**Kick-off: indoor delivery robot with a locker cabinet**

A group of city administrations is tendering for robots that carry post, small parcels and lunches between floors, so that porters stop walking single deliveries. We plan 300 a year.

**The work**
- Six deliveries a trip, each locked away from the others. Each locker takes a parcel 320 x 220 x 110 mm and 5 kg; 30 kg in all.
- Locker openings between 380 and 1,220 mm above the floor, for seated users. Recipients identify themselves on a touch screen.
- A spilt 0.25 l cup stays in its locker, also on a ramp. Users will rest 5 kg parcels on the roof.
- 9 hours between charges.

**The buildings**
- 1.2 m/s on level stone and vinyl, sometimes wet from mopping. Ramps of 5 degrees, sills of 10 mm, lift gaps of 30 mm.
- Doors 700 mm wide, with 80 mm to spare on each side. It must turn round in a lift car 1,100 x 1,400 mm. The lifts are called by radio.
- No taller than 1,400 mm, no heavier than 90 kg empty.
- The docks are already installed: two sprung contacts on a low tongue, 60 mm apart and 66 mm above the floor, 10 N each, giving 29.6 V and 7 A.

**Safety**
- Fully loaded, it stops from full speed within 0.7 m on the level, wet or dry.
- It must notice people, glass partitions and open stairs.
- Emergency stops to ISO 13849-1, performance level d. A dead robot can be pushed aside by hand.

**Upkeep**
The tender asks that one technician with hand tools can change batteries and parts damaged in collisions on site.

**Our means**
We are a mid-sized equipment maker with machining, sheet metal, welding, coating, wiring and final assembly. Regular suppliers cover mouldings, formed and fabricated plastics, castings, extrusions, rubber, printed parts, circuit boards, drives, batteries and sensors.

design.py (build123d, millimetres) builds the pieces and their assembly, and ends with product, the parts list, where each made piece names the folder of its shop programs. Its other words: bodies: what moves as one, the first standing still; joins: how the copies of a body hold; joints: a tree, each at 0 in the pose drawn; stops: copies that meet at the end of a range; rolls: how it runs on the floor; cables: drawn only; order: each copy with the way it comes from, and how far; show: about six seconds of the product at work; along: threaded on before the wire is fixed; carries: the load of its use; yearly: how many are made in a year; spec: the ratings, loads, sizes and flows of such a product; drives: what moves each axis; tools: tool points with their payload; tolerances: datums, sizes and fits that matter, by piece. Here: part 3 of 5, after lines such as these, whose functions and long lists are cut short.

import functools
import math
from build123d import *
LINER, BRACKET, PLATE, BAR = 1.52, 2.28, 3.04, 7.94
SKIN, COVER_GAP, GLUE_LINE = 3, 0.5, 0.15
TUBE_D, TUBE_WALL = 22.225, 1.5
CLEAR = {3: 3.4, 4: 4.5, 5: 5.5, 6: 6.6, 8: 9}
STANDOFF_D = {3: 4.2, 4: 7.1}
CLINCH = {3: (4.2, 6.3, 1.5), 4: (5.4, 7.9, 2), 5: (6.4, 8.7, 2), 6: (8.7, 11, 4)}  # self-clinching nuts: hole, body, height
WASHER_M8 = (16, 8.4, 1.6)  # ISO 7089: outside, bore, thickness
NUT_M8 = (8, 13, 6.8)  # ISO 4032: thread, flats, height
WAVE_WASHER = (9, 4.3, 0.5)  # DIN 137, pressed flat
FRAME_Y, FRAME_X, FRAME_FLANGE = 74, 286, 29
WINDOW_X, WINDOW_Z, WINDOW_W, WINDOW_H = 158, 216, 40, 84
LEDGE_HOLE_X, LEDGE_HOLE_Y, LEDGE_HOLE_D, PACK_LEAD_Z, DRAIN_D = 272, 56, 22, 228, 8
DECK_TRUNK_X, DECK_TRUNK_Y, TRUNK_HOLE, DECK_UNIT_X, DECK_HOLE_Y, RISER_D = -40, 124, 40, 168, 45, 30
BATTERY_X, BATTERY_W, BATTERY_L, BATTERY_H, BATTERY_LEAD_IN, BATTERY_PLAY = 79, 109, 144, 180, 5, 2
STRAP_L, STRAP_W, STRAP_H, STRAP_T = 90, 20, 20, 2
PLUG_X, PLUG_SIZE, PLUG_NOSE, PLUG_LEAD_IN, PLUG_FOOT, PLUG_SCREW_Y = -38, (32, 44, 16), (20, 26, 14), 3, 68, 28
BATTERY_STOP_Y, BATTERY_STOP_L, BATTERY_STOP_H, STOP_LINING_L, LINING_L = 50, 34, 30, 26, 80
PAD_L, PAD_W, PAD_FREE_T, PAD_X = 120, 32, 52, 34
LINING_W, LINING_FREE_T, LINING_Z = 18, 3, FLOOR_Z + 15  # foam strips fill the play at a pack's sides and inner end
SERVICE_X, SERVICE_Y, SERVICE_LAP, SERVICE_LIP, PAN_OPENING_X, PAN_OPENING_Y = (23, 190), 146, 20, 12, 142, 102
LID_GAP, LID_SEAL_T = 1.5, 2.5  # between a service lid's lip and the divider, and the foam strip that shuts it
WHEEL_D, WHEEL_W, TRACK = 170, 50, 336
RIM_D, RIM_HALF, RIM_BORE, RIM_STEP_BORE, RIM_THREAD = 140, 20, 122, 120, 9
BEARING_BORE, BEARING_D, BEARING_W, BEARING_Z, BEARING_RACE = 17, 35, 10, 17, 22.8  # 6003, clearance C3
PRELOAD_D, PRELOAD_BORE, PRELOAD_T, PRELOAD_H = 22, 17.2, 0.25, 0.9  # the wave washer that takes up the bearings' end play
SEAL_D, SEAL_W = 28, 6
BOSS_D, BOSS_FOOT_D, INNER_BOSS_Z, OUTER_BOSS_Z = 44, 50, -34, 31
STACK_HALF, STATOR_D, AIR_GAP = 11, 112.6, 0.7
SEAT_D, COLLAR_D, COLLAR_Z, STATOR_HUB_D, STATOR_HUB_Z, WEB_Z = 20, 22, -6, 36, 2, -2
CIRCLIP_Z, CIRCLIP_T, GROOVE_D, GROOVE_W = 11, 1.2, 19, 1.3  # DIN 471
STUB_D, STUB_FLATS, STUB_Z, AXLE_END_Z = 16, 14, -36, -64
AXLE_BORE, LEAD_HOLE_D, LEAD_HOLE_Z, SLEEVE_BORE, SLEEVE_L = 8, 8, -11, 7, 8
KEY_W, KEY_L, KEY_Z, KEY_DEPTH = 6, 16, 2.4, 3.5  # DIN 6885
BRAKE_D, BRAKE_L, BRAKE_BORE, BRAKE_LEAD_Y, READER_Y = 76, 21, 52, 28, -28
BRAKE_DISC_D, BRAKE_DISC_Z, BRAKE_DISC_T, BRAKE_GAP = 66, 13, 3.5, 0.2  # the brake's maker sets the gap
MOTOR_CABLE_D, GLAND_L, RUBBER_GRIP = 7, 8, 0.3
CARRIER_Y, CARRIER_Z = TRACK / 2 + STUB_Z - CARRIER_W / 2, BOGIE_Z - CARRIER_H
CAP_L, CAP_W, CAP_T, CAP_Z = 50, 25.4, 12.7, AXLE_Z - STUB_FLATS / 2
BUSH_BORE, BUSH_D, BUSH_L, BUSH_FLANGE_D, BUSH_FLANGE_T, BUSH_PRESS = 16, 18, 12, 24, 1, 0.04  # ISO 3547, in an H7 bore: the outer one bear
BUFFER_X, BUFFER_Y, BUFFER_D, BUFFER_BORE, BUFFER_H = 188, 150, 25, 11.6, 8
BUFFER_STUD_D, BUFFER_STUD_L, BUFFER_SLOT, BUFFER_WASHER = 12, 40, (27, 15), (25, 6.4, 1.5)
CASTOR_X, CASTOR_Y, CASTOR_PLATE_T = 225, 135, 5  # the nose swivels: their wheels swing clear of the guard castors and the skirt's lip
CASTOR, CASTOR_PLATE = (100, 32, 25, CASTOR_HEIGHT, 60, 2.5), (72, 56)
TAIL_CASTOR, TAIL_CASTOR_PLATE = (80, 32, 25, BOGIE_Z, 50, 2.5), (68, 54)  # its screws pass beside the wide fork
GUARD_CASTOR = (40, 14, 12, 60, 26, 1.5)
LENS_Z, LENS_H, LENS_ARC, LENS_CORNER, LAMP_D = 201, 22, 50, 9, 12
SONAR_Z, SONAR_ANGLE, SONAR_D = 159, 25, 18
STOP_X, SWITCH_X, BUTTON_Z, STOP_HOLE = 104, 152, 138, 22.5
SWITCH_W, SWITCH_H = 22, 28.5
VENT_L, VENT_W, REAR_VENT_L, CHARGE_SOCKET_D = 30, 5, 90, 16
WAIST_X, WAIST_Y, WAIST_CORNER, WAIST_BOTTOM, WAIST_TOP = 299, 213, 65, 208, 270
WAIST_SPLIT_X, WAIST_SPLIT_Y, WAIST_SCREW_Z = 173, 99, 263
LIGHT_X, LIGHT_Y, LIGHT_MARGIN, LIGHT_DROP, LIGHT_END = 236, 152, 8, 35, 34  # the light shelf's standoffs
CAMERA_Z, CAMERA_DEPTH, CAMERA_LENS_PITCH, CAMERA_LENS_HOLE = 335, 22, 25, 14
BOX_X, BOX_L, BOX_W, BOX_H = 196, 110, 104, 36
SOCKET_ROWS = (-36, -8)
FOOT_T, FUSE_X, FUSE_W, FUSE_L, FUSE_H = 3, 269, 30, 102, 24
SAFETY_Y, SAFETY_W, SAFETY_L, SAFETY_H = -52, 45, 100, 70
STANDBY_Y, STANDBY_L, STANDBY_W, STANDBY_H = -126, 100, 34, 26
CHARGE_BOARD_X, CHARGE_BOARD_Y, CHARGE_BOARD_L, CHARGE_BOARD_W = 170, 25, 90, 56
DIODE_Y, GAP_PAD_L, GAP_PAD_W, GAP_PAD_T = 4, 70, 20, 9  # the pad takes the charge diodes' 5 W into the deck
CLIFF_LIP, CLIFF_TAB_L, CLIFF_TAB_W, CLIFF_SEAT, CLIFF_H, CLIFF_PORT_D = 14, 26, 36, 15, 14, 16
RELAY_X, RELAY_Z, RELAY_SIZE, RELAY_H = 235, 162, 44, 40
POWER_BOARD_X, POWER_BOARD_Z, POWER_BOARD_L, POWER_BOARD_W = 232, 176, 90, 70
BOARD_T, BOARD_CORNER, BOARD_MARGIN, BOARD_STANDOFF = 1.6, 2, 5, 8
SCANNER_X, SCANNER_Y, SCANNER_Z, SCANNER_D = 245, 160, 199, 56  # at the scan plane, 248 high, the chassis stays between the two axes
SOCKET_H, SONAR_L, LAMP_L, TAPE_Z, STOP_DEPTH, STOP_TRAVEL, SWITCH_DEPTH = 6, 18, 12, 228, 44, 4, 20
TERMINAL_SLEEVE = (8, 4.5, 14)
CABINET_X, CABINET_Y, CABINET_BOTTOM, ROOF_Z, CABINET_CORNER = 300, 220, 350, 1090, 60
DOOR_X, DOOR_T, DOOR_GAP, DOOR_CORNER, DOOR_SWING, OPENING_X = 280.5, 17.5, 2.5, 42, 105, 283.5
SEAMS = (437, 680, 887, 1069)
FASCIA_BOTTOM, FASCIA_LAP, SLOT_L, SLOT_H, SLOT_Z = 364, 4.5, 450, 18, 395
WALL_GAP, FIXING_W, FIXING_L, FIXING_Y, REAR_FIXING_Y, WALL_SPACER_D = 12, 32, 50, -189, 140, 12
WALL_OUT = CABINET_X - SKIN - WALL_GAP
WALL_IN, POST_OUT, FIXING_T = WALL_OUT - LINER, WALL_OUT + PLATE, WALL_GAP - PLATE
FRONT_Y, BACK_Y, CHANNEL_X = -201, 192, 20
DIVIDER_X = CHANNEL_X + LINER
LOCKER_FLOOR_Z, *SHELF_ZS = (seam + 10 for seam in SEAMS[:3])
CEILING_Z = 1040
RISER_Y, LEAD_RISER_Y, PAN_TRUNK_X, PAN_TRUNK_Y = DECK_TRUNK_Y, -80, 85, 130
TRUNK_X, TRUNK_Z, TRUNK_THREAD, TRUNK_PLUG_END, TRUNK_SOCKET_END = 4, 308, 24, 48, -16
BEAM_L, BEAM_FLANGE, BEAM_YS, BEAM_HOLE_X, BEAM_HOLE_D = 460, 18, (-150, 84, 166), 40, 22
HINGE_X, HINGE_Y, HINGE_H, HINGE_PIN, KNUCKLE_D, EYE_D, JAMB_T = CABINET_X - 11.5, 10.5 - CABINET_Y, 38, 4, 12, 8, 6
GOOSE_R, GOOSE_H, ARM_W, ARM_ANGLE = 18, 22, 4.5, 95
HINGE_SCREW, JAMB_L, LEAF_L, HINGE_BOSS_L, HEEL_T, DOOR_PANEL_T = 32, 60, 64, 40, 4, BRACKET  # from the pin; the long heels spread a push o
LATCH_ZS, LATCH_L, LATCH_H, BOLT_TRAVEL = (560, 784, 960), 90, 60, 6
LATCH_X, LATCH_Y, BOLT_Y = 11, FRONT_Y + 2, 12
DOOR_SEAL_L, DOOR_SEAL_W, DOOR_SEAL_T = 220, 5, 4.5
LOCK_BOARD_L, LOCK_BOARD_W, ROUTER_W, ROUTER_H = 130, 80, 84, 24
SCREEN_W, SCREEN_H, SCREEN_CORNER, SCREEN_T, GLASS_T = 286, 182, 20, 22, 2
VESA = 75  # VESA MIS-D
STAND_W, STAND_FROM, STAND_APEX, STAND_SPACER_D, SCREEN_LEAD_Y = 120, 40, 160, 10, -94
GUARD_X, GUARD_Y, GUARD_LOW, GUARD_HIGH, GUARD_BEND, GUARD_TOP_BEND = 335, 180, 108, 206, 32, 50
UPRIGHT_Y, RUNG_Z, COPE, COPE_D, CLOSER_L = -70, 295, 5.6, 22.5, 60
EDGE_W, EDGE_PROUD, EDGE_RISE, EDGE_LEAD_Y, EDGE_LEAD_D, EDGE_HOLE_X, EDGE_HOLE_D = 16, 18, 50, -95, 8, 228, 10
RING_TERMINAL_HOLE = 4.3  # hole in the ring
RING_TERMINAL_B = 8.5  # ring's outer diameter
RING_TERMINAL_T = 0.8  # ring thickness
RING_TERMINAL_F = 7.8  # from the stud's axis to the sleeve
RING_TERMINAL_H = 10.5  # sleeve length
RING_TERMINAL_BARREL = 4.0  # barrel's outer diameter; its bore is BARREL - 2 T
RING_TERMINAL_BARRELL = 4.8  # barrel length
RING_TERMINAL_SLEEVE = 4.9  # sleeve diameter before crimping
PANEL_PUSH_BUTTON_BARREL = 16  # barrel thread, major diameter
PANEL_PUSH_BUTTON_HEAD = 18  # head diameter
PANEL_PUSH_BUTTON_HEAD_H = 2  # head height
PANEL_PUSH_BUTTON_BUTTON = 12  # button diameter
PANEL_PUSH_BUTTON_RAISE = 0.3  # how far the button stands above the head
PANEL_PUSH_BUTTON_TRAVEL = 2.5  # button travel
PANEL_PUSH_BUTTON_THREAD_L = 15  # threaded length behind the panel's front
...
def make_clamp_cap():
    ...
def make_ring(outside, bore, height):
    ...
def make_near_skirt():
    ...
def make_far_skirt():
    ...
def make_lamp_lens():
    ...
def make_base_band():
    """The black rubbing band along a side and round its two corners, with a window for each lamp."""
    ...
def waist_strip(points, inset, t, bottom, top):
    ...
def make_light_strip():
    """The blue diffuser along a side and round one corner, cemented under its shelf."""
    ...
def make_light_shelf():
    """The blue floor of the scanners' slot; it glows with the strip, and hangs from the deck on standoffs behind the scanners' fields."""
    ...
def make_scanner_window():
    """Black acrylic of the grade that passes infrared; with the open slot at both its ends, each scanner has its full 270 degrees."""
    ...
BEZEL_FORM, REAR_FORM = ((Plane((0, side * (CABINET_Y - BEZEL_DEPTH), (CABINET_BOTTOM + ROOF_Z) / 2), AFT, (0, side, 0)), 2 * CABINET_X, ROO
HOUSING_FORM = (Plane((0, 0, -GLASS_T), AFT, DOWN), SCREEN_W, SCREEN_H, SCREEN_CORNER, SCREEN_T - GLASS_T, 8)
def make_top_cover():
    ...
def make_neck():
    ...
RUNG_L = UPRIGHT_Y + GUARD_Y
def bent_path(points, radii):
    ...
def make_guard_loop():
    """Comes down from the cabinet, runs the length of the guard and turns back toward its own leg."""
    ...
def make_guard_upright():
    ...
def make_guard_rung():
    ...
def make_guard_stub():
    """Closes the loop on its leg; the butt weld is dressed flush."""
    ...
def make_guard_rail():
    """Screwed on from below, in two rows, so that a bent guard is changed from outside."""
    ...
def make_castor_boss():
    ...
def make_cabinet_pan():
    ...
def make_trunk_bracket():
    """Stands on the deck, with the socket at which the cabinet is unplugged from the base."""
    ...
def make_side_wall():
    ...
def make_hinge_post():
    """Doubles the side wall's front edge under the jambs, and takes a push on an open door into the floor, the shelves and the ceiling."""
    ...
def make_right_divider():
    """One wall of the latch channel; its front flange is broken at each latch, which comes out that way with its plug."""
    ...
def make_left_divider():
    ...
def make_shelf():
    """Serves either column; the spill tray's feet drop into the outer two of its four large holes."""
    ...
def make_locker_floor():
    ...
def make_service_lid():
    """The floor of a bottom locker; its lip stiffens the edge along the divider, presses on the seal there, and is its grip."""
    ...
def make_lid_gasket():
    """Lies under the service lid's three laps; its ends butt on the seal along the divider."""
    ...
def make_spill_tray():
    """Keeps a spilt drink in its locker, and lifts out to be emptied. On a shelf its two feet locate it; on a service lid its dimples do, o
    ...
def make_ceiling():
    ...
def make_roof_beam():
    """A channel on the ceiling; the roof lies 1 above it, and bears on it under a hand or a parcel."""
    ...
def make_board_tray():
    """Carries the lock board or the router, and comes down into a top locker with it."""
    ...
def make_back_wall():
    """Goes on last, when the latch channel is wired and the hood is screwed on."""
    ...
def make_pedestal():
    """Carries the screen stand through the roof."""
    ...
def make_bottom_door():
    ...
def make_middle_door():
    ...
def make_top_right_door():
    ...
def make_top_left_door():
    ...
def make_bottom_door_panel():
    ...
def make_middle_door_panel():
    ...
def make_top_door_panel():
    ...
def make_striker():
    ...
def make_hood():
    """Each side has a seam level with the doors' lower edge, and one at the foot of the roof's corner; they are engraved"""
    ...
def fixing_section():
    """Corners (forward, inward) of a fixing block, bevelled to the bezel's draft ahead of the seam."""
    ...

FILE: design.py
def make_fixing_block():
    """Bonded in a jig. Nine bridge the seam of hood and bezel, and six of these tie the bezel to the carcass between each door's hinges."""
    with BuildPart() as fixing:
        extrude(Plane.XZ * outline(fixing_section()), FIXING_L / 2, both=True)
        holes([Location()], 5, FIXING_T)
    return fixing.part


OPENING_TOP, OPENING_CORNER = SEAMS[3] + DOOR_GAP / 2, DOOR_CORNER + 4

def make_bezel():
    with BuildPart() as bezel:
        shell(BEZEL_FORM)
        with BuildSketch(Plane.XZ.offset(CABINET_Y)):
            with Locations((0, (FASCIA_BOTTOM + OPENING_TOP) / 2)):
                RectangleRounded(2 * OPENING_X, OPENING_TOP - FASCIA_BOTTOM, OPENING_CORNER)
        extrude(amount=-2 * SKIN, mode=Mode.SUBTRACT)
    return bezel.part


def make_slotted_band():
    """The dark panel under the doors; the speaker sounds through its slot."""
    x, low, corner = OPENING_X + FASCIA_LAP, FASCIA_BOTTOM - FASCIA_LAP, OPENING_CORNER + FASCIA_LAP
    with BuildPart() as band:
        face = Plane.XZ.offset(CABINET_Y - SKIN)
        extrude(face * outline([(-x, low, corner), (x, low, corner), (x, SEAMS[0] - 1), (-x, SEAMS[0] - 1)]), -SKIN)
        with BuildSketch(face):
            with Locations((0, SLOT_Z)):
                SlotOverall(SLOT_L, SLOT_H)
        extrude(amount=-SKIN, mode=Mode.SUBTRACT)
    return band.part


REAR_VENTS = [(side * 140, z + 12 * k) for side in BOTH for z in (385, 1015) for k in range(4)]


def make_rear_cover():
    with BuildPart() as cover:
        shell(REAR_FORM)
        holes(REAR_SCREWS, CLEAR[4] + 1)
        holes(STOPS[1:], STOP_HOLE)
        holes(BUTTONS, PANEL_PUSH_BUTTON_BARREL + 0.2)
        with BuildSketch(Plane.XZ.offset(-CABINET_Y)):
            with Locations(*REAR_VENTS):
                SlotOverall(REAR_VENT_L, VENT_W)
        extrude(amount=2 * SKIN, mode=Mode.SUBTRACT)
    return cover.part


def make_screen_housing():
    with BuildPart() as housing:
        shell(HOUSING_FORM)
        holes(VESA_HOLES, CLEAR[4])
        holes([Pos(0, 0, -SCREEN_T)], 20)
    return housing.part


def make_screen_stand():
    low, apex = ((SCREEN * Pos(0, s - SCREEN_H / 2, -SCREEN_T)).position for s in (STAND_FROM, STAND_APEX))
    foot = ROOF_Z + PLATE
    with BuildPart() as stand:
        extrude(Plane.YZ * bent_section([(PEDESTAL_Y + 28, foot), (apex.Y, foot), (apex.Y, apex.Z), (low.Y, low.Z)], PLATE), STAND_W / 2, both=True)
        fillet(stand.edges().filter_by(Axis.Z).group_by(Axis.Y)[-1], 10)
        holes(VESA_SCREWS, CLEAR[4], 4)
        holes([SCREEN * Pos(0, 0, -SCREEN_T)], 20, 4)
        holes(STAND_SCREWS, CLEAR[5])
        with BuildSketch(Plane.XZ.offset(-apex.Y)):  # the driver reaches the upper screws through these
            with Locations((0, apex.Z - 42)), GridLocations(VESA, 0, 2, 1):
                SlotOverall(30, 16, rotation=90)
        extrude(amount=PLATE, mode=Mode.SUBTRACT)
    return stand.part


# ---- Boards

def bare_board(length, width, pattern):
    with BuildPart() as board:
        with BuildSketch():
            RectangleRounded(length, width, BOARD_CORNER)
        extrude(amount=BOARD_T)
        holes(pattern, 3.2)
    return board.part


def make_power_board():
    return bare_board(POWER_BOARD_L, POWER_BOARD_W, PANEL_HOLES)


def make_charge_board():
    return bare_board(CHARGE_BOARD_L, CHARGE_BOARD_W, CHARGE_BOARD_HOLES)


def make_lock_board():
    return bare_board(LOCK_BOARD_L, LOCK_BOARD_W, LOCK_BOARD_HOLES)


# ---- Bought fasteners and fittings

CAP_HEADS = {3: (5.5, 2.5), 4: (7, 3), 5: (8.5, 4), 6: (10, 5), 8: (13, 6)}  # ISO 4762: head, key
BUTTON_HEADS = {3: (5.7, 2), 4: (7.6, 2.5), 5: (9.5, 3), 8: (14, 5)}  # ISO 7380: head, key


def screw(d, length, head, key):
    """head: corners of the head's half section, from under its rim to its top."""
    top = head[-1][1]
    with BuildPart() as part:
        turned([(0, -length), (0.78 * d, -length), (d, 0.12 * d - length), (d, 0), *head, (0, top)])
        with BuildSketch(Plane.XY.offset(top)):
            RegularPolygon(key / 2, 6, major_radius=False)
        extrude(amount=-0.55 * top, mode=Mode.SUBTRACT)
    return part.part


@functools.cache
def make_cap_screw(d, length):
    head, key = CAP_HEADS[d]
    return screw(d, length, [(head, 0), (head, 0.9 * d), (0.9 * head, d)], key)


@functools.cache
def make_button_screw(d, length):
    head, key = BUTTON_HEADS[d]
    return screw(d, length, [(head, 0), (head, 0.08 * d), (0.85 * head, 0.28 * d), (1.2 * key, 0.55 * d)], key)


@functools.cache
def make_blind_rivet(d, grip):
    with BuildPart() as rivet:
        turned([(0, -grip - d), (1.08 * d, -grip - d), (1.44 * d, -grip - 0.4 * d), (d, -grip), (d, 0), (2.1 * d, 0), (2.1 * d, 0.14 * d), (0.65 * d, 0.4 * d), (0.65 * d, 0), (0, 0)])
    return rivet.part


@functools.cache
def make_clinch_nut(d):
    hole, body, height = CLINCH[d]
    with BuildPart() as nut:
        turned([(d, -0.9), (hole, -0.9), (hole, 0), (body, 0), (body, height), (d, height)])
    return nut.part


def make_nut(d, flats, height):
    with BuildPart() as nut:
        with BuildSketch():
            RegularPolygon(flats / 2, 6, major_radius=False)
            Circle(d / 2, mode=Mode.SUBTRACT)
        extrude(amount=height)
    return nut.part


def make_insert():
    with BuildPart() as insert:
        turned([(4, 0), (4, -8), (5, -8), (5, 0)])
    return insert.part


def make_hex_standoff(d, flats, length, thread):
    """Tapped at its top, with a 6 long stud under it."""
    with BuildPart() as standoff:
        with BuildSketch():
            RegularPolygon(flats / 2, 6, major_radius=False)
        extrude(amount=length)
        disc(d, -6, 0)
        disc(d, length - thread, length, Mode.SUBTRACT)
    return standoff.part


def make_grommet(width, t, height=None):
    """For a round or oval hole in a sheet whose outer face lies on z = 0."""
    wall = min(4, width / 6)
    with BuildPart() as grommet:
        for grow, z0, z1, mode in ((wall, 0, 2, Mode.ADD), (0, -t, 0, Mode.ADD), (wall / 2, -t - 2, -t, Mode.ADD), (-wall, -t - 2, 2, Mode.SUBTRACT)):
            with BuildSketch(Plane.XY.offset(z0)):
                SlotOverall(height + 2 * grow, width + 2 * grow, rotation=90) if height else Circle(width / 2 + grow)
            extrude(amount=z1 - z0, mode=mode)
    return grommet.part


def make_ring_terminal_terminal():
    with BuildPart() as terminal:
        with BuildSketch():
            Circle(RING_TERMINAL_B / 2)
            with Locations((RING_TERMINAL_F / 2 - 0.1, 0)):
                Rectangle(RING_TERMINAL_F - 0.2, 0.85 * RING_TERMINAL_BARREL)  # the neck, which runs into the barrel
            Circle(RING_TERMINAL_HOLE / 2, mode=Mode.SUBTRACT)
        extrude(amount=RING_TERMINAL_T)
        with BuildSketch(Plane.YZ.offset(RING_TERMINAL_F - 0.8)):
            with Locations((0, RING_TERMINAL_BARREL / 2)):
                Circle(RING_TERMINAL_BARREL / 2)
                Circle(RING_TERMINAL_BARREL / 2 - RING_TERMINAL_T, mode=Mode.SUBTRACT)
        extrude(amount=RING_TERMINAL_BARRELL)
    return terminal.part


def make_ring_terminal_sleeve():
    with BuildPart() as sleeve:
        with BuildSketch(Plane.YZ.offset(RING_TERMINAL_F)):
            with Locations((0, RING_TERMINAL_BARREL / 2)):
                Circle(RING_TERMINAL_SLEEVE / 2)
                Circle(RING_TERMINAL_BARREL / 2 + 0.03, mode=Mode.SUBTRACT)
        extrude(amount=RING_TERMINAL_H)
        fillet(sleeve.edges().filter_by(GeomType.CIRCLE).group_by(Axis.X)[-1].sort_by(SortBy.RADIUS)[-1], 0.2)
    return sleeve.part


def make_pad(length, width, t):
    with BuildPart() as pad:
        Box(length, width, t, align=ON_FACE)
    return pad.part


# ---- Bought parts of the wheels

def keyway():
    block(-KEY_W / 2, KEY_W / 2, 0, SEAT_D / 2 + 2.8, -RIM_HALF, RIM_HALF, Mode.SUBTRACT)


def make_stator():
    """27 wound teeth on a web and a keyed hub."""
    with BuildPart() as stator:
        turned([(SEAT_D, COLLAR_Z), (BRAKE_D + 2, COLLAR_Z), (BRAKE_D + 2, -STACK_HALF), (STATOR_D, -STACK_HALF), (STATOR_D, STACK_HALF), (BRAKE_D + 2, STACK_HALF), (BRAKE_D + 2, WEB_Z), (STATOR_HUB_D, WEB_Z), (STATOR_HUB_D, STATOR_HUB_Z), (SEAT_D, STATOR_HUB_Z)])
        with BuildSketch():
            with PolarLocations(STATOR_D / 2 - 9, 27):
                Rectangle(11, 8.5)
        extrude(amount=STACK_HALF + 5, both=True)
        keyway()
        holes(READER_HOLES, 3, 20)
        holes([Pos(0, BRAKE_LEAD_Y)], 10)  # for the brake's lead
    return stator.part


def make_magnet_ring():
    """30 magnets on a back iron."""
    with BuildPart() as ring:
        with BuildSketch():
            Circle(RIM_BORE / 2 - 0.03)
            Circle(STATOR_D / 2 + AIR_GAP, mode=Mode.SUBTRACT)
            with PolarLocations(STATOR_D / 2 + 1.5, 30):
                Rectangle(3.5, 1.5, mode=Mode.SUBTRACT)
        extrude(amount=STACK_HALF, both=True)
    return ring.part


def make_brake_body():
    """Magnet, armature and end plate, shut round the disc."""
    back, end, low, high = WEB_Z + 0.3, WEB_Z + BRAKE_L, BRAKE_DISC_Z - BRAKE_GAP / 2, BRAKE_DISC_Z + BRAKE_DISC_T + BRAKE_GAP / 2
    with BuildPart() as body:
        turned([(SEAT_D, STATOR_HUB_Z), (STATOR_HUB_D + 1, STATOR_HUB_Z), (STATOR_HUB_D + 1, back), (BRAKE_D, back), (BRAKE_D, end), (BRAKE_BORE, end), (BRAKE_BORE, high),
                (BRAKE_DISC_D + 2, high), (BRAKE_DISC_D + 2, low), (BRAKE_BORE, low), (BRAKE_BORE, CIRCLIP_Z), (SEAT_D, CIRCLIP_Z)])
        keyway()
    return body.part


def make_brake_disc():
    with BuildPart() as brake_disc:
        with BuildSketch(Plane.XY.offset(BRAKE_DISC_Z)):
            Circle(BRAKE_DISC_D / 2)
            add(driver_square(0.05), mode=Mode.SUBTRACT)
        extrude(amount=BRAKE_DISC_T)
    return brake_disc.part


def make_circlip():
    inner = GROOVE_D / 2
    with BuildPart() as circlip:
        with BuildSketch():
            with Locations((0, 0.5)):
                Circle(inner + 2.1)
            with Locations((0, -inner - 0.5)):
                RectangleRounded(11.6, 6, 1.5)
            Circle(inner, mode=Mode.SUBTRACT)
            Rectangle(3.6, GROOVE_D, align=(Align.CENTER, Align.MAX), mode=Mode.SUBTRACT)
            with Locations(*((side * 3.8, -inner - 1.4) for side in BOTH)):  # for the pliers
                Circle(1, mode=Mode.SUBTRACT)
        extrude(amount=CIRCLIP_T)
    return circlip.part


def make_preload_washer():
    """Three waves, at its working height."""
    wave, turns = (PRELOAD_H - PRELOAD_T) / 2, [math.radians(10 * k) for k in range(36)]
    rims = [Edge.make_spline([(d / 2 * math.cos(a), d / 2 * math.sin(a), wave + wave * math.cos(3 * a)) for a in turns], periodic=True) for d in (PRELOAD_BORE, PRELOAD_D)]
    with BuildPart() as washer:
        extrude(Face.make_surface_from_curves(*rims), PRELOAD_T, dir=UP)
    return washer.part


def make_encoder_reader():
    with BuildPart() as reader:
        block(-12, 12, READER_Y - 6, READER_Y + 6, COLLAR_Z - 10, COLLAR_Z)
        holes(READER_HOLES, CLEAR[3], 20)
        with Locations(*READER_HOLES):
            Cylinder(3.1, 2 * 4, mode=Mode.SUBTRACT)
    return reader.part


def make_key(width=KEY_W):
    with BuildPart() as key:
        with BuildSketch(Plane.XZ.offset(KEY_DEPTH - SEAT_D / 2)):
            with Locations((0, KEY_Z)):
                SlotOverall(KEY_L, width, rotation=90)
        extrude(amount=-KEY_W)
    return key.part


def make_shaft_seal():
    with BuildPart() as seal:
        turned([(SEAL_D + RUBBER_GRIP, 0), (SEAL_D + RUBBER_GRIP, SEAL_W), (SEAL_D - 3, SEAL_W), (SEAL_D - 3, 1.5), (BEARING_BORE + 3, 1.5), (BEARING_BORE + 3, 5), (BEARING_BORE, 4), (BEARING_BORE + 1, 0)])
    return seal.part


def make_tyre():
    half = WHEEL_W / 2
    grooves = [corner for z in (-8, 8) for corner in ((WHEEL_D, z - 1.5), (WHEEL_D - 5, z - 1.5), (WHEEL_D - 5, z + 1.5), (WHEEL_D, z + 1.5))]
    with BuildPart() as tyre:
        turned([(RIM_D + 0.06, -half), (WHEEL_D, -half, 8), *grooves, (WHEEL_D, half, 8), (RIM_D + 0.06, half)])
    return tyre.part


def make_pivot_bush():
    with BuildPart() as bush:
        turned([(BUSH_BORE, BUSH_FLANGE_T - BUSH_L), (BUSH_D - 0.5, BUSH_FLANGE_T - BUSH_L), (BUSH_D + BUSH_PRESS, BUSH_FLANGE_T + 0.6 - BUSH_L), (BUSH_D + BUSH_PRESS, 0),
                (BUSH_FLANGE_D, 0), (BUSH_FLANGE_D, BUSH_FLANGE_T), (BUSH_BORE, BUSH_FLANGE_T, 1)])
    return bush.part


# ---- Bought castors: the seat lies on z = 0 and the wheel trails toward +x

def castor_race(size, top):
    """The fixed half of the swivel, with the king pin that is riveted under the fork."""
    _, _, _, _, race, t = size
    crown = top - race / 6 - t
    turned([(0, top), (0.8 * race, top), (0.95 * race, top - race / 12 + 0.1), (race / 5, top - race / 12 + 0.1), (race / 5, crown - 0.1), (race / 3, crown - 0.1), (race / 4, crown - t), (0, crown - t)])


def make_castor_plate(size, side, pitch):
    with BuildPart() as plate:
        with BuildSketch():
            RectangleRounded(side, side, (side - pitch) / 2)
        extrude(amount=-CASTOR_PLATE_T)
        castor_race(size, -CASTOR_PLATE_T)
        holes(grid(Location(), pitch, pitch), CLEAR[6], CASTOR_PLATE_T)
    return plate.part


def make_castor_stem():
    with BuildPart() as stem:
        disc(8, 0, 15)
        with BuildSketch():
            RegularPolygon(6.5, 6, major_radius=False)
        extrude(amount=-5)
        castor_race(GUARD_CASTOR, -5)
    return stem.part


def make_castor_fork(size):
    d, tread, trail, height, race, t = size
    top, axle, inside = -5 - race / 6, d / 2 - height, tread + 4
    with BuildPart() as fork:
        with BuildSketch(Plane.XZ):
            with Locations((trail, axle)):
                Circle(d / 8)
            with Locations((0, top - t)):
                Rectangle(0.8 * race, 2 * t)
            make_hull()
        extrude(amount=inside / 2 + t, both=True)
        block(-d, d, -inside / 2, inside / 2, -height, top - t, Mode.SUBTRACT)
        turned([(0, top), (race, top), (0.95 * race, top + race / 12), (0, top + race / 12)])
        disc(race / 5 + 0.2, top - 2 * t, 0, Mode.SUBTRACT)
        with Locations(facing((trail, 0, axle), FAR)):
            Cylinder(d / 20, inside + 2 * t + d / 12)
    return fork.part


def make_castor_wheel(size):
    d, tread = size[:2]
    half = [(d / 10 + 0.2, tread / 2 + 1.8), (d / 4, tread / 2 + 1.8), (d / 4, tread / 4), (0.66 * d, tread / 4), (0.7 * d, tread / 2), (d, tread / 2, tread / 5)]
    with BuildPart() as wheel:
        turned([(across, -z, *rest) for across, z, *rest in half] + half[::-1])
    return wheel.part


def castor_axle(castor, size):
    d, _, trail, height, _, _ = size
    return castor * facing((trail, 0, d / 2 - height), FAR)


# ---- Bought electrics

def boxed(length, width, height, foot, pattern, d, foot_t=FOOT_T):
    """A unit's case on a foot plate with screw holes."""
    with BuildSketch() as plate:
        RectangleRounded(*foot, 3)
    extrude(plate.sketch, foot_t)
    with BuildSketch() as case:
        RectangleRounded(length, width, 3)
    extrude(case.sketch, height)
    holes(pattern, CLEAR[d])


def fins(length, width, height, count):
    with Locations((0, 0, height)), GridLocations(0, width / count, 1, count):
        Box(length, width / count / 2, 12, mode=Mode.SUBTRACT)


def make_battery():
    """Its socket looks down from a notch in its inner end; the well guides it on to the plug."""
    (length, _, height), (x, y, depth) = PLUG_SIZE, PLUG_NOSE
    with BuildPart() as battery:
        Box(BATTERY_W, BATTERY_L, BATTERY_H, align=ON_FACE)
        fillet(battery.edges().filter_by(Axis.Z), 8)
        chamfer(battery.edges().group_by(Axis.Z)[0], BATTERY_LEAD_IN)
        strap = [(STRAP_L / 2, BATTERY_H), (STRAP_L / 2, BATTERY_H + STRAP_H), (-STRAP_L / 2, BATTERY_H + STRAP_H), (-STRAP_L / 2, BATTERY_H)]
        extrude(Plane.YZ * bent_section(strap, STRAP_T, 8), STRAP_W / 2, both=True)  # the lifting handle
        with Locations((PLUG_X, 0)):
            Box(length + 2 * BATTERY_PLAY, PLUG_FOOT + 2 * BATTERY_PLAY, height + 0.5, align=ON_FACE, mode=Mode.SUBTRACT)
            Box(x + 0.2, y + 0.2, height + depth + 0.5, align=ON_FACE, mode=Mode.SUBTRACT)
    return battery.part


def make_battery_plug():
    """Screwed to the floor with its leads; its tapered nose floats in its body, and finds the pack's socket."""
    with BuildPart() as plug:
        boxed(*PLUG_SIZE, (PLUG_SIZE[0], PLUG_FOOT), PLUG_HOLES, 4)
        with Locations((0, 0, PLUG_SIZE[2])):
            Box(*PLUG_NOSE, align=ON_FACE)
        chamfer(plug.edges().group_by(Axis.Z)[-1], PLUG_LEAD_IN)
    return plug.part


def make_controller():
    """The case of the computer and of the motor driver: fins on one half, sockets on the other."""
    with BuildPart() as controller:
        boxed(BOX_L, BOX_W, BOX_H, (BOX_L, BOX_W + 26), BOX_HOLES, 4)
        with Locations((BOX_L / 2 - 22, 0)):
            fins(44, BOX_W - 8, BOX_H, 12)
        with Locations(*((x, 0, BOX_H) for x in SOCKET_ROWS)):
            Box(14, BOX_W - 8, 2 * SOCKET_H)
    return controller.part


def make_fuse_block():
    with BuildPart() as holder:
        boxed(FUSE_W, FUSE_L, FUSE_H, (FUSE_W, FUSE_L + 26), FUSE_HOLES, 4)
    return holder.part


def make_safety_relay():
    with BuildPart() as relay:
        boxed(SAFETY_W, SAFETY_L, SAFETY_H, (SAFETY_W, SAFETY_L + 26), SAFETY_HOLES, 4)
    return relay.part


def make_standby_pack():
    with BuildPart() as pack:
        boxed(STANDBY_L, STANDBY_W, STANDBY_H, (STANDBY_L + 26, STANDBY_W), STANDBY_HOLES, 4)
    return pack.part


def make_relay_case():
    """The case of the contactor, of the inertial unit and of the 24 V regulator."""
    with BuildPart() as relay:
        boxed(RELAY_SIZE, RELAY_SIZE, RELAY_H, (RELAY_SIZE + 28, RELAY_SIZE - 6), RELAY_HOLES, 4)
    return relay.part


def make_converter():
    with BuildPart() as converter:
        boxed(POWER_BOARD_L - 22, POWER_BOARD_W, 30, (POWER_BOARD_L, POWER_BOARD_W), PANEL_HOLES, 3)
        fins(POWER_BOARD_L - 22, POWER_BOARD_W - 8, 30, 9)
    return converter.part


def make_scanner():
    with BuildPart() as scanner:
        turned([(0, 0), (SCANNER_D, 0), (SCANNER_D, 42), (SCANNER_D - 4, 42), (SCANNER_D - 10, 56), (SCANNER_D - 6, 56), (SCANNER_D - 6, 68, 3), (0, 68)])
        holes(SCANNER_HOLES, 3, 6)
    return scanner.part


def make_cliff_sensor():
    with BuildPart() as sensor:
        boxed(14, 18, CLIFF_H, (33, 18), CLIFF_HOLES, 3)
    return sensor.part


def make_sonar():
    """Its rubber sleeve grips the hole, with a bead behind the wall."""
    sleeve, bead = SONAR_D + RUBBER_GRIP, -SKIN - 1.2
    with BuildPart() as sonar:
        turned([(0, -SONAR_L), (SONAR_D - 1, -SONAR_L), (SONAR_D + 1.2, bead), (sleeve, bead), (sleeve, 0), (SONAR_D + 5, 0), (SONAR_D + 4, 1.5), (SONAR_D - 3, 1.5), (SONAR_D - 3, 1), (0, 1)])
    return sonar.part


def make_lamp():
    with BuildPart() as lamp:
        turned([(0, -LAMP_L), (LAMP_D + 3, -LAMP_L), (LAMP_D + 3, -SKIN - 0.5), (LAMP_D - 0.1, -SKIN - 0.5), (LAMP_D - 0.1, -0.6), (0, -0.3)])
    return lamp.part


def make_led_tape():
    with BuildPart() as tape:
        waist_strip([(6 - WAIST_SPLIT_X, SKIN - WAIST_Y), (WAIST_X - SKIN, SKIN - WAIST_Y), (WAIST_X - SKIN, WAIST_SPLIT_Y - 6)], SKIN, 3, TAPE_Z - 5, TAPE_Z + 5)
    return tape.part


def make_stop_body():
    """A 22 mm panel button with its contact blocks."""
    with BuildPart() as body:
        turned([(0, -20), (22, -20), (22, 0), (29.5, 0), (29.5, 7), (14, 7), (14, 0), (0, 0)])
        block(-7, 7, -8, 8, -STOP_DEPTH, -20)
    return body.part


def make_stop_head():
    with BuildPart() as head:
        turned([(0, STOP_TRAVEL), (13.8, STOP_TRAVEL), (13.8, 7 + STOP_TRAVEL), (36, 7 + STOP_TRAVEL), (36, 19, 3), (0, 21)])
    return head.part


def make_panel_nut(d, outside, wall=SKIN):
    with BuildPart() as nut:
        with BuildSketch(Plane.XY.offset(-wall)):
            RegularPolygon(outside / 2, 6, major_radius=False)
            Circle(d / 2, mode=Mode.SUBTRACT)
        extrude(amount=-4)
    return nut.part


def make_panel_push_button_body():
    with BuildPart() as body:
        with Locations((0, 0, PANEL_PUSH_BUTTON_HEAD_H / 2)):
            Cylinder(PANEL_PUSH_BUTTON_HEAD / 2, PANEL_PUSH_BUTTON_HEAD_H)
        chamfer(body.edges().sort_by(Axis.Z)[-1], 0.8)
        with Locations((0, 0, -PANEL_PUSH_BUTTON_THREAD_L / 2)):
            Cylinder(PANEL_PUSH_BUTTON_BARREL / 2, PANEL_PUSH_BUTTON_THREAD_L)
        with Locations((0, 0, -PANEL_PUSH_BUTTON_DEPTH / 2)):
            Cylinder(PANEL_PUSH_BUTTON_BARREL / 2 - 1, PANEL_PUSH_BUTTON_DEPTH)  # plastic switch block
        with Locations(*[(x, y, -PANEL_PUSH_BUTTON_DEPTH - PANEL_PUSH_BUTTON_TAB_L / 2) for x, y in PANEL_PUSH_BUTTON_TABS]):
            Box(0.5, 2.2 if PANEL_PUSH_BUTTON_BARREL < 14 else 2.8, PANEL_PUSH_BUTTON_TAB_L)
        with Locations(*[Location((x, y, -PANEL_PUSH_BUTTON_DEPTH - PANEL_PUSH_BUTTON_TAB_L + 2), (0, 90, 0)) for x, y in PANEL_PUSH_BUTTON_TABS]):
            Cylinder(0.6, 1, mode=Mode.SUBTRACT)
        for ring in PANEL_PUSH_BUTTON_RING:  # light ring round the button
            with Locations((0, 0, PANEL_PUSH_BUTTON_HEAD_H)):
                Cylinder(ring / 2, 0.5, mode=Mode.SUBTRACT)
        with Locations((0, 0, PANEL_PUSH_BUTTON_HEAD_H - 2.6 - PANEL_PUSH_BUTTON_TRAVEL)):
            Cylinder(PANEL_PUSH_BUTTON_BUTTON / 2 + 0.1, 9, align=(Align.CENTER, Align.CENTER, Align.MIN), mode=Mode.SUBTRACT)
    return body.part


def make_panel_push_button_button():
    with BuildPart() as button:
        with Locations((0, 0, PANEL_PUSH_BUTTON_HEAD_H - 2.5)):
            Cylinder(PANEL_PUSH_BUTTON_BUTTON / 2, 2.5 + PANEL_PUSH_BUTTON_RAISE, align=(Align.CENTER, Align.CENTER, Align.MIN))
        fillet(button.edges().sort_by(Axis.Z)[-1], 0.25)
    return button.part


def make_panel_push_button_nut():
    with BuildPart() as nut:
        with BuildSketch(Plane.XY.offset(-PANEL_PUSH_BUTTON_PANEL)):
            RegularPolygon(PANEL_PUSH_BUTTON_NUT / 2, 6, major_radius=False)
            Circle(PANEL_PUSH_BUTTON_BARREL / 2 + 0.04, mode=Mode.SUBTRACT)
        extrude(amount=-3)
    return nut.part


def make_switch_body():
    with BuildPart() as body:
        with BuildSketch():
            RectangleRounded(SWITCH_W + 3, SWITCH_H + 3, 2)
        extrude(amount=2)
        with BuildSketch():
            RectangleRounded(SWITCH_W, SWITCH_H - 0.2, 2)
        extrude(amount=-SWITCH_DEPTH)
        with Locations((0, 0, -SKIN - 2.2)):  # snap barbs
            Box(SWITCH_W + 1, 8, 4)
        block(-8.2, 8.2, -11.2, 11.2, -4, 2, Mode.SUBTRACT)
    return body.part


def make_switch_rocker():
    with BuildPart() as rocker:
        extrude(Plane.YZ * outline([(-11, -4), (11, -4), (11, 2.5), (0, 3.5), (-11, 6.5)]), 8, both=True)
    return rocker.part


def make_charge_socket():
    with BuildPart() as socket:
        turned([(0, -14), (CHARGE_SOCKET_D, -14), (CHARGE_SOCKET_D, 0), (19, 0), (19, 1.5), (15, 1.5), (15, 6), (12, 6), (12, -4), (0, -4)])
    return socket.part


def make_trunk_socket():
    with BuildPart() as socket:
        turned([(0, TRUNK_SOCKET_END), (TRUNK_THREAD, TRUNK_SOCKET_END), (TRUNK_THREAD, 0), (30, 0), (30, 2), (TRUNK_THREAD, 2), (TRUNK_THREAD, 12), (0, 12)])
    return socket.part


def make_trunk_plug():
    with BuildPart() as plug:
        turned([(0, 12), (TRUNK_THREAD, 12), (TRUNK_THREAD, 3), (29, 3), (29, 22), (26, 22), (26, TRUNK_PLUG_END), (0, TRUNK_PLUG_END)])
    return plug.part


def make_depth_camera():
    with BuildPart() as camera:
        block(-48, 48, -12.5, 12.5, -SKIN - CAMERA_DEPTH, -SKIN)
        fillet(camera.edges().filter_by(Axis.Z), 8)
        with Locations(*CAMERA_LENSES):
            disc(12, -SKIN, -1)
        holes(CAMERA_HOLES, 3, SKIN + 6)
    return camera.part


def make_contact_edge():
    """Covers the guard's lower tube and runs up round both its bends."""
    path = [(0, -GUARD_Y, EDGE_RISE), (0, -GUARD_Y, 0), (0, GUARD_Y, 0), (0, GUARD_Y, EDGE_RISE)]
    with BuildPart() as edge:
        with BuildSketch(Plane(path[0], AFT, DOWN)) as section:
            with Locations((TUBE_D / 2 + EDGE_PROUD, 0)):
                RectangleRounded(EDGE_PROUD + 8, EDGE_W, 5, align=(Align.MAX, Align.CENTER))
            Circle(TUBE_D / 2, mode=Mode.SUBTRACT)
        sweep(section.sketch, bent_path(path, [GUARD_BEND] * 2))
    return edge.part


def make_speaker():
    with BuildPart() as speaker:
        with BuildSketch():
            RectangleRounded(40, 40, 4)
        extrude(amount=SPEAKER_FLANGE)
        turned([(0, 0), (36, 0), (36, 3), (24, 10), (26, 10), (26, 18), (0, 18)])
        Cone(16, 5, 6, align=ON_FACE, mode=Mode.SUBTRACT)
        holes(SPEAKER_HOLES, CLEAR[3])
    return speaker.part


def make_router():
    with BuildPart() as router:
        boxed(ROUTER_W, 100, ROUTER_H, (ROUTER_W, LOCK_BOARD_L), ROUTER_HOLES, 3, BOARD_T)
    return router.part


def make_display():
    """An 11.6 inch touch screen with its computer: the cover glass lies over the housing's rim."""
    with BuildPart() as display:
        with BuildSketch():
            RectangleRounded(SCREEN_W - 2, SCREEN_H - 2, SCREEN_CORNER - 1)
        extrude(amount=COVER_GAP / 2 - GLASS_T)
        with BuildSketch():
            RectangleRounded(SCREEN_W - 22, SCREEN_H - 22, 8)
        extrude(amount=SKIN - SCREEN_T)
        holes(VESA_HOLES, 4, SKIN + 7)
    return display.part


# ---- Bought door hardware

def make_hinge_jamb():
    """The fixed leaf of a gooseneck hinge: two cheeks with the pin, joined by a barrel whose edge stops the arm over its whole height."""
    wall = POST_OUT - HINGE_X
    with BuildPart() as leaf:
        disc(KNUCKLE_D, -HINGE_H / 2, HINGE_H / 2)
        block(wall, wall + JAMB_T, 0, HINGE_BOSS_L, -HINGE_H / 2, HINGE_H / 2)
        block(wall, wall + HEEL_T, HINGE_BOSS_L, JAMB_L, -HINGE_H / 2, HINGE_H / 2)
        disc(EYE_D + 0.2, -GOOSE_H / 2 - 0.1, GOOSE_H / 2 + 0.1, Mode.SUBTRACT)
        with Locations(*(Rot(0, 0, ARM_ANGLE + DOOR_SWING - 38 * k) * Pos(KNUCKLE_D / 2, 0) for k in range(4))):  # the arm's way
            Box(KNUCKLE_D, ARM_W, GOOSE_H + 0.2, mode=Mode.SUBTRACT)
        block(wall, wall + JAMB_T, EYE_D / 2, GOOSE_R + 2, -GOOSE_H / 2 - 0.1, GOOSE_H / 2 + 0.1, Mode.SUBTRACT)
        disc(HINGE_PIN, -HINGE_H / 2, HINGE_H / 2)
        holes(JAMB_HOLES, 4, LINER + PLATE + JAMB_T)
    return leaf.part


def make_hinge_leaf():
    """Its neck swings the door out round the bezel's lip."""
    seat = DOOR_BACK - DOOR_PANEL_T - HINGE_Y
    with BuildPart() as leaf:
        with BuildSketch(Plane.XZ.rotated((0, 0, ARM_ANGLE))):
            with Locations((GOOSE_R - ARM_W / 2, 0)):
                Rectangle(ARM_W, GOOSE_H)
        revolve(axis=Axis.Z, revolution_arc=195 - ARM_ANGLE)
        with Locations(Rot(0, 0, ARM_ANGLE) * Pos(GOOSE_R / 2, 0)):
            Box(GOOSE_R, ARM_W, GOOSE_H)
        disc(EYE_D, -GOOSE_H / 2, GOOSE_H / 2)
        block(-HINGE_BOSS_L, 2 - GOOSE_R, -3.5, seat, -HINGE_H / 2, HINGE_H / 2)
        block(-LEAF_L, -HINGE_BOSS_L, seat - HEEL_T, seat, -HINGE_H / 2, HINGE_H / 2)
        disc(HINGE_PIN + 0.1, -HINGE_H, HINGE_H, Mode.SUBTRACT)
        holes(LEAF_HOLES, 4, 11)
    return leaf.part


def make_latch_body():
    half = CHANNEL_X - LATCH_X
    with BuildPart() as body:
        block(-half, half, 0, LATCH_L, -LATCH_H / 2, LATCH_H / 2)
        block(-half, half, 0, 28, -2.5, 3, Mode.SUBTRACT)  # the striker's mouth
        block(-2.6, 2.6, BOLT_Y - 0.1, BOLT_Y + 6.1, -4, 20 + BOLT_TRAVEL, Mode.SUBTRACT)
        holes([hole * Rot(0, 90, 0) for hole in LATCH_HOLES], 4, half)
    return body.part


def make_latch_bolt():
    """The striker lifts it by its ramp, and it drops through the striker's window."""
    with BuildPart() as bolt:
        extrude(Plane.YZ * outline([(BOLT_Y + 5, -4), (BOLT_Y + 6, -4), (BOLT_Y + 6, 20), (BOLT_Y, 20), (BOLT_Y, 1)]), 2.5, both=True)
    return bolt.part


def placed(part, places):
    return [place * part for place in places]


def door_middle(side, row):
    return Pos(0, 0, (SEAMS[row] + SEAMS[row + 1]) / 2) * Rot(0, 180 * (side < 0 and row < 2), 0)


def panel_places():
    return [Pos(0, DOOR_BACK - DOOR_PANEL_T / 2) * Rot(0, 0, 90 - 90 * side) for side in BOTH]


BATTERY_PADS = pair([Pos(BATTERY_X + side * PAD_X, 0, HATCH_Z) * Rot(180, 0, 90) for side in BOTH])

LININGS = pair([facing((BATTERY_X, -FRAME_Y, LINING_Z), FAR), facing((BATTERY_X, FRAME_Y, LINING_Z), NEAR)])
STOP_LININGS = [facing((end * (BATTERY_X - BATTERY_W / 2 - BATTERY_PLAY), side * BATTERY_STOP_Y, LINING_Z), (end, 0, 0)) for end, side in CORNERS]
LID_SEALS = pair([facing((DIVIDER_X, 0, LOCKER_FLOOR_Z + SERVICE_LIP / 2), AFT)])
RISER_GROMMETS = [Pos(0, RISER_Y, LOCKER_FLOOR_Z), Pos(0, RISER_Y, CEILING_Z + LINER), Pos(0, LEAD_RISER_Y, CEILING_Z + LINER)]
FIXING_SCREWS = [fixing * Pos(0, 0, PLATE + LINER) for fixing in FIXINGS]
CAMERA_SCREWS = [CAMERA * hole for hole in CAMERA_HOLES]
READER_SCREWS = [wheel * hole * Pos(0, 0, -4) for wheel in WHEELS for hole in READER_HOLES]
CABINET_SCREWS_SEATED = [place * Pos(0, 0, WASHER_M8[2]) for place in CABINET_SCREWS]
UNIT_SCREWS = PLUG_SCREWS + BOX_SCREWS + FUSE_SCREWS + RELAY_SCREWS + DECK_UNIT_SCREWS
BOARD_STANDOFFS = PANEL_STANDOFFS + CHARGE_STANDOFFS

if __name__ == "__main__":
    assembly = Compound(children=[
        Location() * make_floor_pan(),  # Floor pan-1
        *placed(make_side_frame(), HALVES),  # Side frame
        *placed(make_battery_stop(), BATTERY_STOPS),  # Battery stop
        *placed(make_bogie_cheek(), CHEEKS),  # Bogie cheek
        *placed(make_scanner_bracket(), HALVES),  # Scanner bracket
        *placed(make_cliff_bracket(), CLIFF_BRACKETS),  # Cliff bracket
        Location() * make_nose_bracket(),  # Nose bracket-1
        CONTACT_BLOCK * make_contact_block(),  # Contact block-1
        *placed(make_charging_strip(), STRIPS),  # Charging strip
        *placed(make_ring(*TERMINAL_SLEEVE), TERMINAL_SLEEVES),  # Terminal sleeve
        *placed(make_ring_terminal_terminal(), LUGS),  # Terminal lug
        *placed(make_ring_terminal_sleeve(), LUGS),  # Lug sleeve
        *placed(make_pillar(), PILLARS),  # Pillar
        Location() * make_deck(),  # Deck-1
        *placed(make_battery_hatch(), HALVES),  # Battery hatch
        *placed(make_hatch_gasket(), HALVES),  # Hatch gasket
        *placed(make_cabinet_spacer(), SPACERS),  # Cabinet spacer
        *placed(make_axle(), WHEELS),  # Axle
        *placed(make_key(), WHEELS),  # Axle key
        *placed(make_ring(LEAD_HOLE_D + RUBBER_GRIP, SLEEVE_BORE, SLEEVE_L), LEAD_SLEEVES),  # Lead sleeve
        *placed(make_ring(AXLE_BORE + RUBBER_GRIP, MOTOR_CABLE_D, GLAND_L), [wheel * Pos(0, 0, AXLE_END_Z) for wheel in WHEELS]),  # Cable bush
        *placed(make_stator(), WHEELS),  # Motor stator
        *placed(make_magnet_ring(), WHEELS),  # Motor rotor
        *placed(make_brake_body(), WHEELS),  # Brake body
        *placed(make_brake_disc(), WHEELS),  # Brake disc
        *placed(make_circlip(), [wheel * Pos(0, 0, CIRCLIP_Z) for wheel in WHEELS]),  # Axle circlip
        *placed(make_preload_washer(), [wheel * Pos(0, 0, -BEARING_Z) for wheel in WHEELS]),  # Bearing wave washer
        *placed(make_encoder_reader(), WHEELS),  # Encoder reader
        *placed(make_ring(BOSS_D + 16, BOSS_D + 0.06, 3), [wheel * Pos(0, 0, -RIM_HALF) for wheel in WHEELS]),  # Encoder ring
        *placed(make_ring(BEARING_RACE, BEARING_BORE, BEARING_W), BEARINGS),  # Bearing inner ring
        *placed(make_ring(BEARING_D, BEARING_RACE + 0.1, BEARING_W), BEARINGS),  # Bearing outer ring
        *placed(make_shaft_seal(), [wheel * Pos(0, 0, INNER_BOSS_Z) for wheel in WHEELS]),  # Shaft seal
        *placed(make_rim(), WHEELS),  # Rim
        *placed(make_inner_cover(), [wheel * Rot(180, 0, 0) for wheel in WHEELS]),  # Inner wheel cover
        *placed(make_outer_cover(), WHEELS),  # Outer wheel cover
        *placed(make_tyre(), WHEELS),  # Tyre
        *placed(make_carrier(), CARRIERS),  # Wheel carrier
        *placed(make_clamp_cap(), [carrier * Pos(0, 0, CAP_Z - CARRIER_Z) for carrier in CARRIERS]),  # Clamp cap
        *placed(make_bogie_arm(), BOGIES),  # Bogie arm
        *placed(make_pivot_block(), PIVOT_BLOCKS),  # Pivot block
        *placed(make_pivot_bush(), BUSHES),  # Pivot bush
        *placed(make_pivot_pin(), PIVOTS),  # Pivot pin
        *placed(make_ring(BUFFER_STUD_D, CLEAR[6], BUFFER_STUD_L), BUFFER_STUDS),  # Buffer stud
        *placed(make_ring(BUFFER_D, BUFFER_BORE, BUFFER_H), BUFFERS),  # Bogie buffer
        *placed(make_ring(*BUFFER_WASHER), BUFFER_WASHERS),  # Buffer washer
        *placed(make_castor_plate(CASTOR, *CASTOR_PLATE), CASTORS),  # Castor plate
        *placed(make_castor_fork(CASTOR), CASTORS),  # Castor fork
        *placed(make_castor_wheel(CASTOR), [castor_axle(castor, CASTOR) for castor in CASTORS]),  # Castor wheel
        *placed(make_castor_plate(TAIL_CASTOR, *TAIL_CASTOR_PLATE), TAIL_CASTORS),  # Tail castor plate
        *placed(make_castor_fork(TAIL_CASTOR), TAIL_CASTORS),  # Tail castor fork
        *placed(make_castor_wheel(TAIL_CASTOR), [castor_axle(castor, TAIL_CASTOR) for castor in TAIL_CASTORS]),  # Tail castor wheel
        *placed(make_battery(), BATTERIES),  # Battery
        *placed(make_battery_plug(), BATTERY_PLUGS),  # Battery plug
        *placed(make_pad(PAD_L, PAD_W, PAD_FREE_T), BATTERY_PADS),  # Battery pad
        *placed(make_pad(LINING_L, LINING_W, LINING_FREE_T), LININGS),  # Well lining
        *placed(make_pad(STOP_LINING_L, LINING_W, LINING_FREE_T), STOP_LININGS),  # Stop lining
        CHARGE_BOARD * Pos(0, DIODE_Y, -BOARD_STANDOFF) * make_pad(GAP_PAD_L, GAP_PAD_W, GAP_PAD_T),  # Thermal pad-1
        BOXES[0] * make_controller(),  # Computer-1
        BOXES[1] * make_controller(),  # Motor driver-1
        FUSE * make_fuse_block(),  # Fuse block-1
        RELAYS[0] * make_relay_case(),  # Inertial unit-1
        RELAYS[1] * make_relay_case(),  # Contactor-1
        REGULATOR * make_relay_case(),  # Regulator-1
        POWER_BOARD * make_power_board(),  # Power board-1
        CHARGE_BOARD * make_charge_board(),  # Charge board-1
        SAFETY * make_safety_relay(),  # Safety relay-1
        STANDBY * make_standby_pack(),  # Standby pack-1
        PANELS[1] * make_converter(),  # Converter-1
        *placed(make_scanner(), SCANNERS),  # Laser scanner
        *placed(make_cliff_sensor(), CLIFFS),  # Cliff sensor
        *placed(make_sonar(), SONARS),  # Sonar
        CAMERA * make_depth_camera(),  # Depth camera-1
        *placed(make_lamp(), LAMPS),  # Corner lamp
        *placed(make_led_tape(), HALVES),  # LED tape
        *placed(make_stop_body(), STOPS),  # Stop button body
        *placed(make_stop_head(), STOPS),  # Stop button head
        *placed(make_panel_nut(22, 27), STOPS),  # Stop button nut
        *placed(make_panel_push_button_body(), BUTTONS),  # Push button body
        *placed(make_panel_push_button_button(), BUTTONS),  # Push button cap
        *placed(make_panel_push_button_nut(), [place * Pos(0, 0, PANEL_PUSH_BUTTON_PANEL - SKIN) for place in BUTTONS]),  # Push button nut
        SWITCH * make_switch_body(),  # Power switch body-1
        SWITCH * make_switch_rocker(),  # Power switch rocker-1
        CHARGE_SOCKET * make_charge_socket(),  # Charging socket-1
        CHARGE_SOCKET * make_panel_nut(CHARGE_SOCKET_D, 19),  # Charging socket nut-1
        Location() * make_near_skirt(),  # Near skirt-1
        Location() * make_far_skirt(),  # Far skirt-1
        *placed(make_base_band(), HALVES),  # Base band
        *placed(make_lamp_lens(), LENSES[::3]),  # Head lamp lens
        *placed(make_lamp_lens(), LENSES[1:3]),  # Tail lamp lens
        *placed(make_light_strip(), HALVES),  # Light strip
        *placed(make_light_shelf(), HALVES),  # Light shelf
        *placed(make_scanner_window(), HALVES),  # Scanner window
        Location() * make_top_cover(),  # Top cover-1
        Location() * make_neck(),  # Neck-1
        *placed(make_guard_loop(), HALVES),  # Guard loop
        *placed(make_guard_upright(), HALVES),  # Guard upright
        *placed(make_guard_rung(), pair([Pos(GUARD_X, UPRIGHT_Y - RUNG_L / 2, RUNG_Z)])),  # Guard rung
        *placed(make_guard_stub(), pair([Pos(GUARD_X, -GUARD_Y, GUARD_HIGH)])),  # Guard stub
        *placed(make_guard_rail(), HALVES),  # Guard rail
        *placed(make_castor_boss(), CASTOR_BOSSES),  # Castor boss
        *placed(make_castor_stem(), GUARD_CASTORS),  # Guard castor stem
        *placed(make_castor_fork(GUARD_CASTOR), GUARD_CASTORS),  # Guard castor fork
        *placed(make_castor_wheel(GUARD_CASTOR), [castor_axle(castor, GUARD_CASTOR) for castor in GUARD_CASTORS]),  # Guard castor wheel
        *placed(make_contact_edge(), pair([Pos(GUARD_X, 0, GUARD_LOW)])),  # Contact edge
        *placed(make_ring(EDGE_LEAD_D + RUBBER_GRIP, 5, 3), EDGE_SLEEVES),  # Edge lead sleeve
        *placed(make_ring(TUBE_D - 2 * TUBE_WALL + RUBBER_GRIP, 5, 8), TUBE_BUSHES),  # Tube end bush
        Location() * make_cabinet_pan(),  # Cabinet pan-1
        Location() * make_trunk_bracket(),  # Trunk bracket-1
        TRUNK * make_trunk_socket(),  # Trunk socket-1
        TRUNK * make_panel_nut(TRUNK_THREAD, 29, BRACKET),  # Trunk socket nut-1
        TRUNK * make_trunk_plug(),  # Trunk plug-1
        *placed(make_side_wall(), [Pos(-WALL_IN - WALL_OUT, 0), Location()]),  # Side wall
        *placed(make_hinge_post(), [Pos(-WALL_OUT - POST_OUT, 0), Location()]),  # Hinge post
        *placed(make_ring(WALL_SPACER_D, CLEAR[4], PLATE), WALL_SPACERS),  # Wall spacer
        Location() * make_left_divider(),  # Left divider-1
        Location() * make_right_divider(),  # Right divider-1
        *placed(make_shelf(), SHELVES),  # Shelf
        Location() * make_locker_floor(),  # Locker floor-1
        *placed(make_service_lid(), HALVES),  # Service lid
        *placed(make_lid_gasket(), HALVES),  # Lid gasket
        *placed(make_pad(2 * (SERVICE_Y + SERVICE_LAP), SERVICE_LIP, LID_SEAL_T), LID_SEALS),  # Lid seal
        *placed(make_spill_tray(), SPILL_TRAYS),  # Spill tray
        Location() * make_ceiling(),  # Ceiling-1
        *placed(make_roof_beam(), BEAMS),  # Roof beam
        *placed(make_board_tray(), TRAYS),  # Board tray
        Location() * make_back_wall(),  # Back wall-1
        Location() * make_pedestal(),  # Pedestal-1
        *placed(make_bottom_door(), [door_middle(side, 0) for side in BOTH]),  # Bottom door
        *placed(make_middle_door(), [door_middle(side, 1) for side in BOTH]),  # Middle door
        door_middle(-1, 2) * make_top_left_door(),  # Top left door-1
        door_middle(1, 2) * make_top_right_door(),  # Top right door-1
        *placed(make_bottom_door_panel(), panel_places()),  # Bottom door panel
        *placed(make_middle_door_panel(), panel_places()),  # Middle door panel
        *placed(make_top_door_panel(), panel_places()),  # Top door panel
        *placed(make_striker(), LATCHES),  # Striker
        *placed(make_pad(DOOR_SEAL_L, DOOR_SEAL_W, DOOR_SEAL_T), SEALS),  # Door seal
        *placed(make_hinge_jamb(), HINGES),  # Hinge jamb
        *placed(make_hinge_leaf(), HINGES),  # Hinge leaf
        *placed(make_latch_body(), LATCHES),  # Latch body
        *placed(make_latch_bolt(), LATCHES),  # Latch bolt
        Location() * make_hood(),  # Hood-1
        *placed(make_fixing_block(), FIXINGS + ROOF_BLOCKS),  # Fixing block
        Location() * make_bezel(),  # Bezel-1
        Location() * make_slotted_band(),  # Slotted band-1
        Location() * make_rear_cover(),  # Rear cover-1
        Location() * make_screen_stand(),  # Screen stand-1
        SCREEN * make_screen_housing(),  # Screen housing-1
        SCREEN * make_display(),  # Display-1
        LOCK_BOARD * make_lock_board(),  # Lock board-1
        ROUTER * make_router(),  # Router-1
        *placed(make_pad(90, 18, 0.6), ANTENNAS),  # Antenna
        SPEAKER * make_speaker(),  # Speaker-1
        *placed(make_grommet(WINDOW_W, BRACKET, WINDOW_H), FRAME_WINDOWS),  # Frame grommet
        *placed(make_grommet(RISER_D, BRACKET), PACK_LEAD_HOLES),  # Pack lead grommet
        LEDGE_HOLE * make_grommet(LEDGE_HOLE_D, PLATE),  # Ledge grommet-1
        *placed(make_grommet(RISER_D, PLATE), DECK_HOLES),  # Deck lead grommet
        *placed(make_grommet(BEAM_HOLE_D, LINER), [BEAMS[1] * hole for hole in BEAM_HOLES]),  # Beam grommet
        TRUNK_GROMMETS[0] * make_grommet(TRUNK_HOLE, PLATE),  # Deck grommet-1
        TRUNK_GROMMETS[1] * make_grommet(TRUNK_HOLE, BRACKET),  # Pan grommet-1
        *placed(make_grommet(EDGE_HOLE_D, BRACKET), EDGE_HOLES),  # Edge lead grommet
        *placed(make_grommet(RISER_D, LINER), RISER_GROMMETS),  # Riser grommet
        Pos(0, SCREEN_LEAD_Y, ROOF_Z) * make_grommet(20, SKIN),  # Roof grommet-1
        *placed(make_ring(STANDOFF_D[4], 4, 12), DECK_STANDOFFS),  # Deck standoff
        *placed(make_ring(STANDOFF_D[4], 4, 25), [place * Pos(0, 0, -SKIN - 25) for place in REAR_SCREWS]),  # Rear standoff
        *placed(make_ring(STANDOFF_D[3], 3, BOARD_STANDOFF), TRAY_STANDOFFS),  # Tray standoff
        *[place * make_clinch_nut(3) for _, place in NUTS[3]],  # Clinch nut M3
        *[place * make_clinch_nut(4) for _, place in NUTS[4]],  # Clinch nut M4
        *[place * make_clinch_nut(5) for _, place in NUTS[5]],  # Clinch nut M5
        *[place * make_clinch_nut(6) for _, place in NUTS[6]],  # Clinch nut M6
        *placed(make_ring(STAND_SPACER_D, CLEAR[5], SKIN), [place * Pos(0, 0, -PLATE - SKIN) for place in STAND_SCREWS]),  # Stand spacer
        *placed(make_ring(*WAVE_WASHER), STRIP_WASHERS),  # Terminal washer
        *placed(make_hex_standoff(3, 5.5, BOARD_STANDOFF, 6), BOARD_STANDOFFS),  # Board standoff
        *placed(make_hex_standoff(4, 7, LIGHT_DROP, 10), [place * facing((0, 0, LIGHT_DROP), DOWN) for place in LIGHT_STANDOFFS]),  # Shelf standoff
        *placed(make_insert(), FIXINGS),  # Insert
        *placed(make_ring(*WASHER_M8), CABINET_SCREWS),  # Cabinet washer
        *placed(make_cap_screw(8, 16), CABINET_SCREWS_SEATED),  # Cabinet screw with locking patch
        *placed(make_cap_screw(6, 16), RAIL_SCREWS),  # Guard screw with locking patch
        *placed(make_cap_screw(6, 12), CASTOR_SCREWS),  # Castor screw with locking patch
        *placed(make_cap_screw(6, 12), PILLAR_SCREWS),  # Pillar screw with locking patch
        *placed(make_button_screw(8, 55), PIVOT_SCREWS),  # Pivot screw with locking patch
        *placed(make_nut(*NUT_M8), PIVOT_NUTS),  # Pivot nut
        *placed(make_cap_screw(6, 20), PIVOT_BLOCK_SCREWS),  # Bogie screw with locking patch
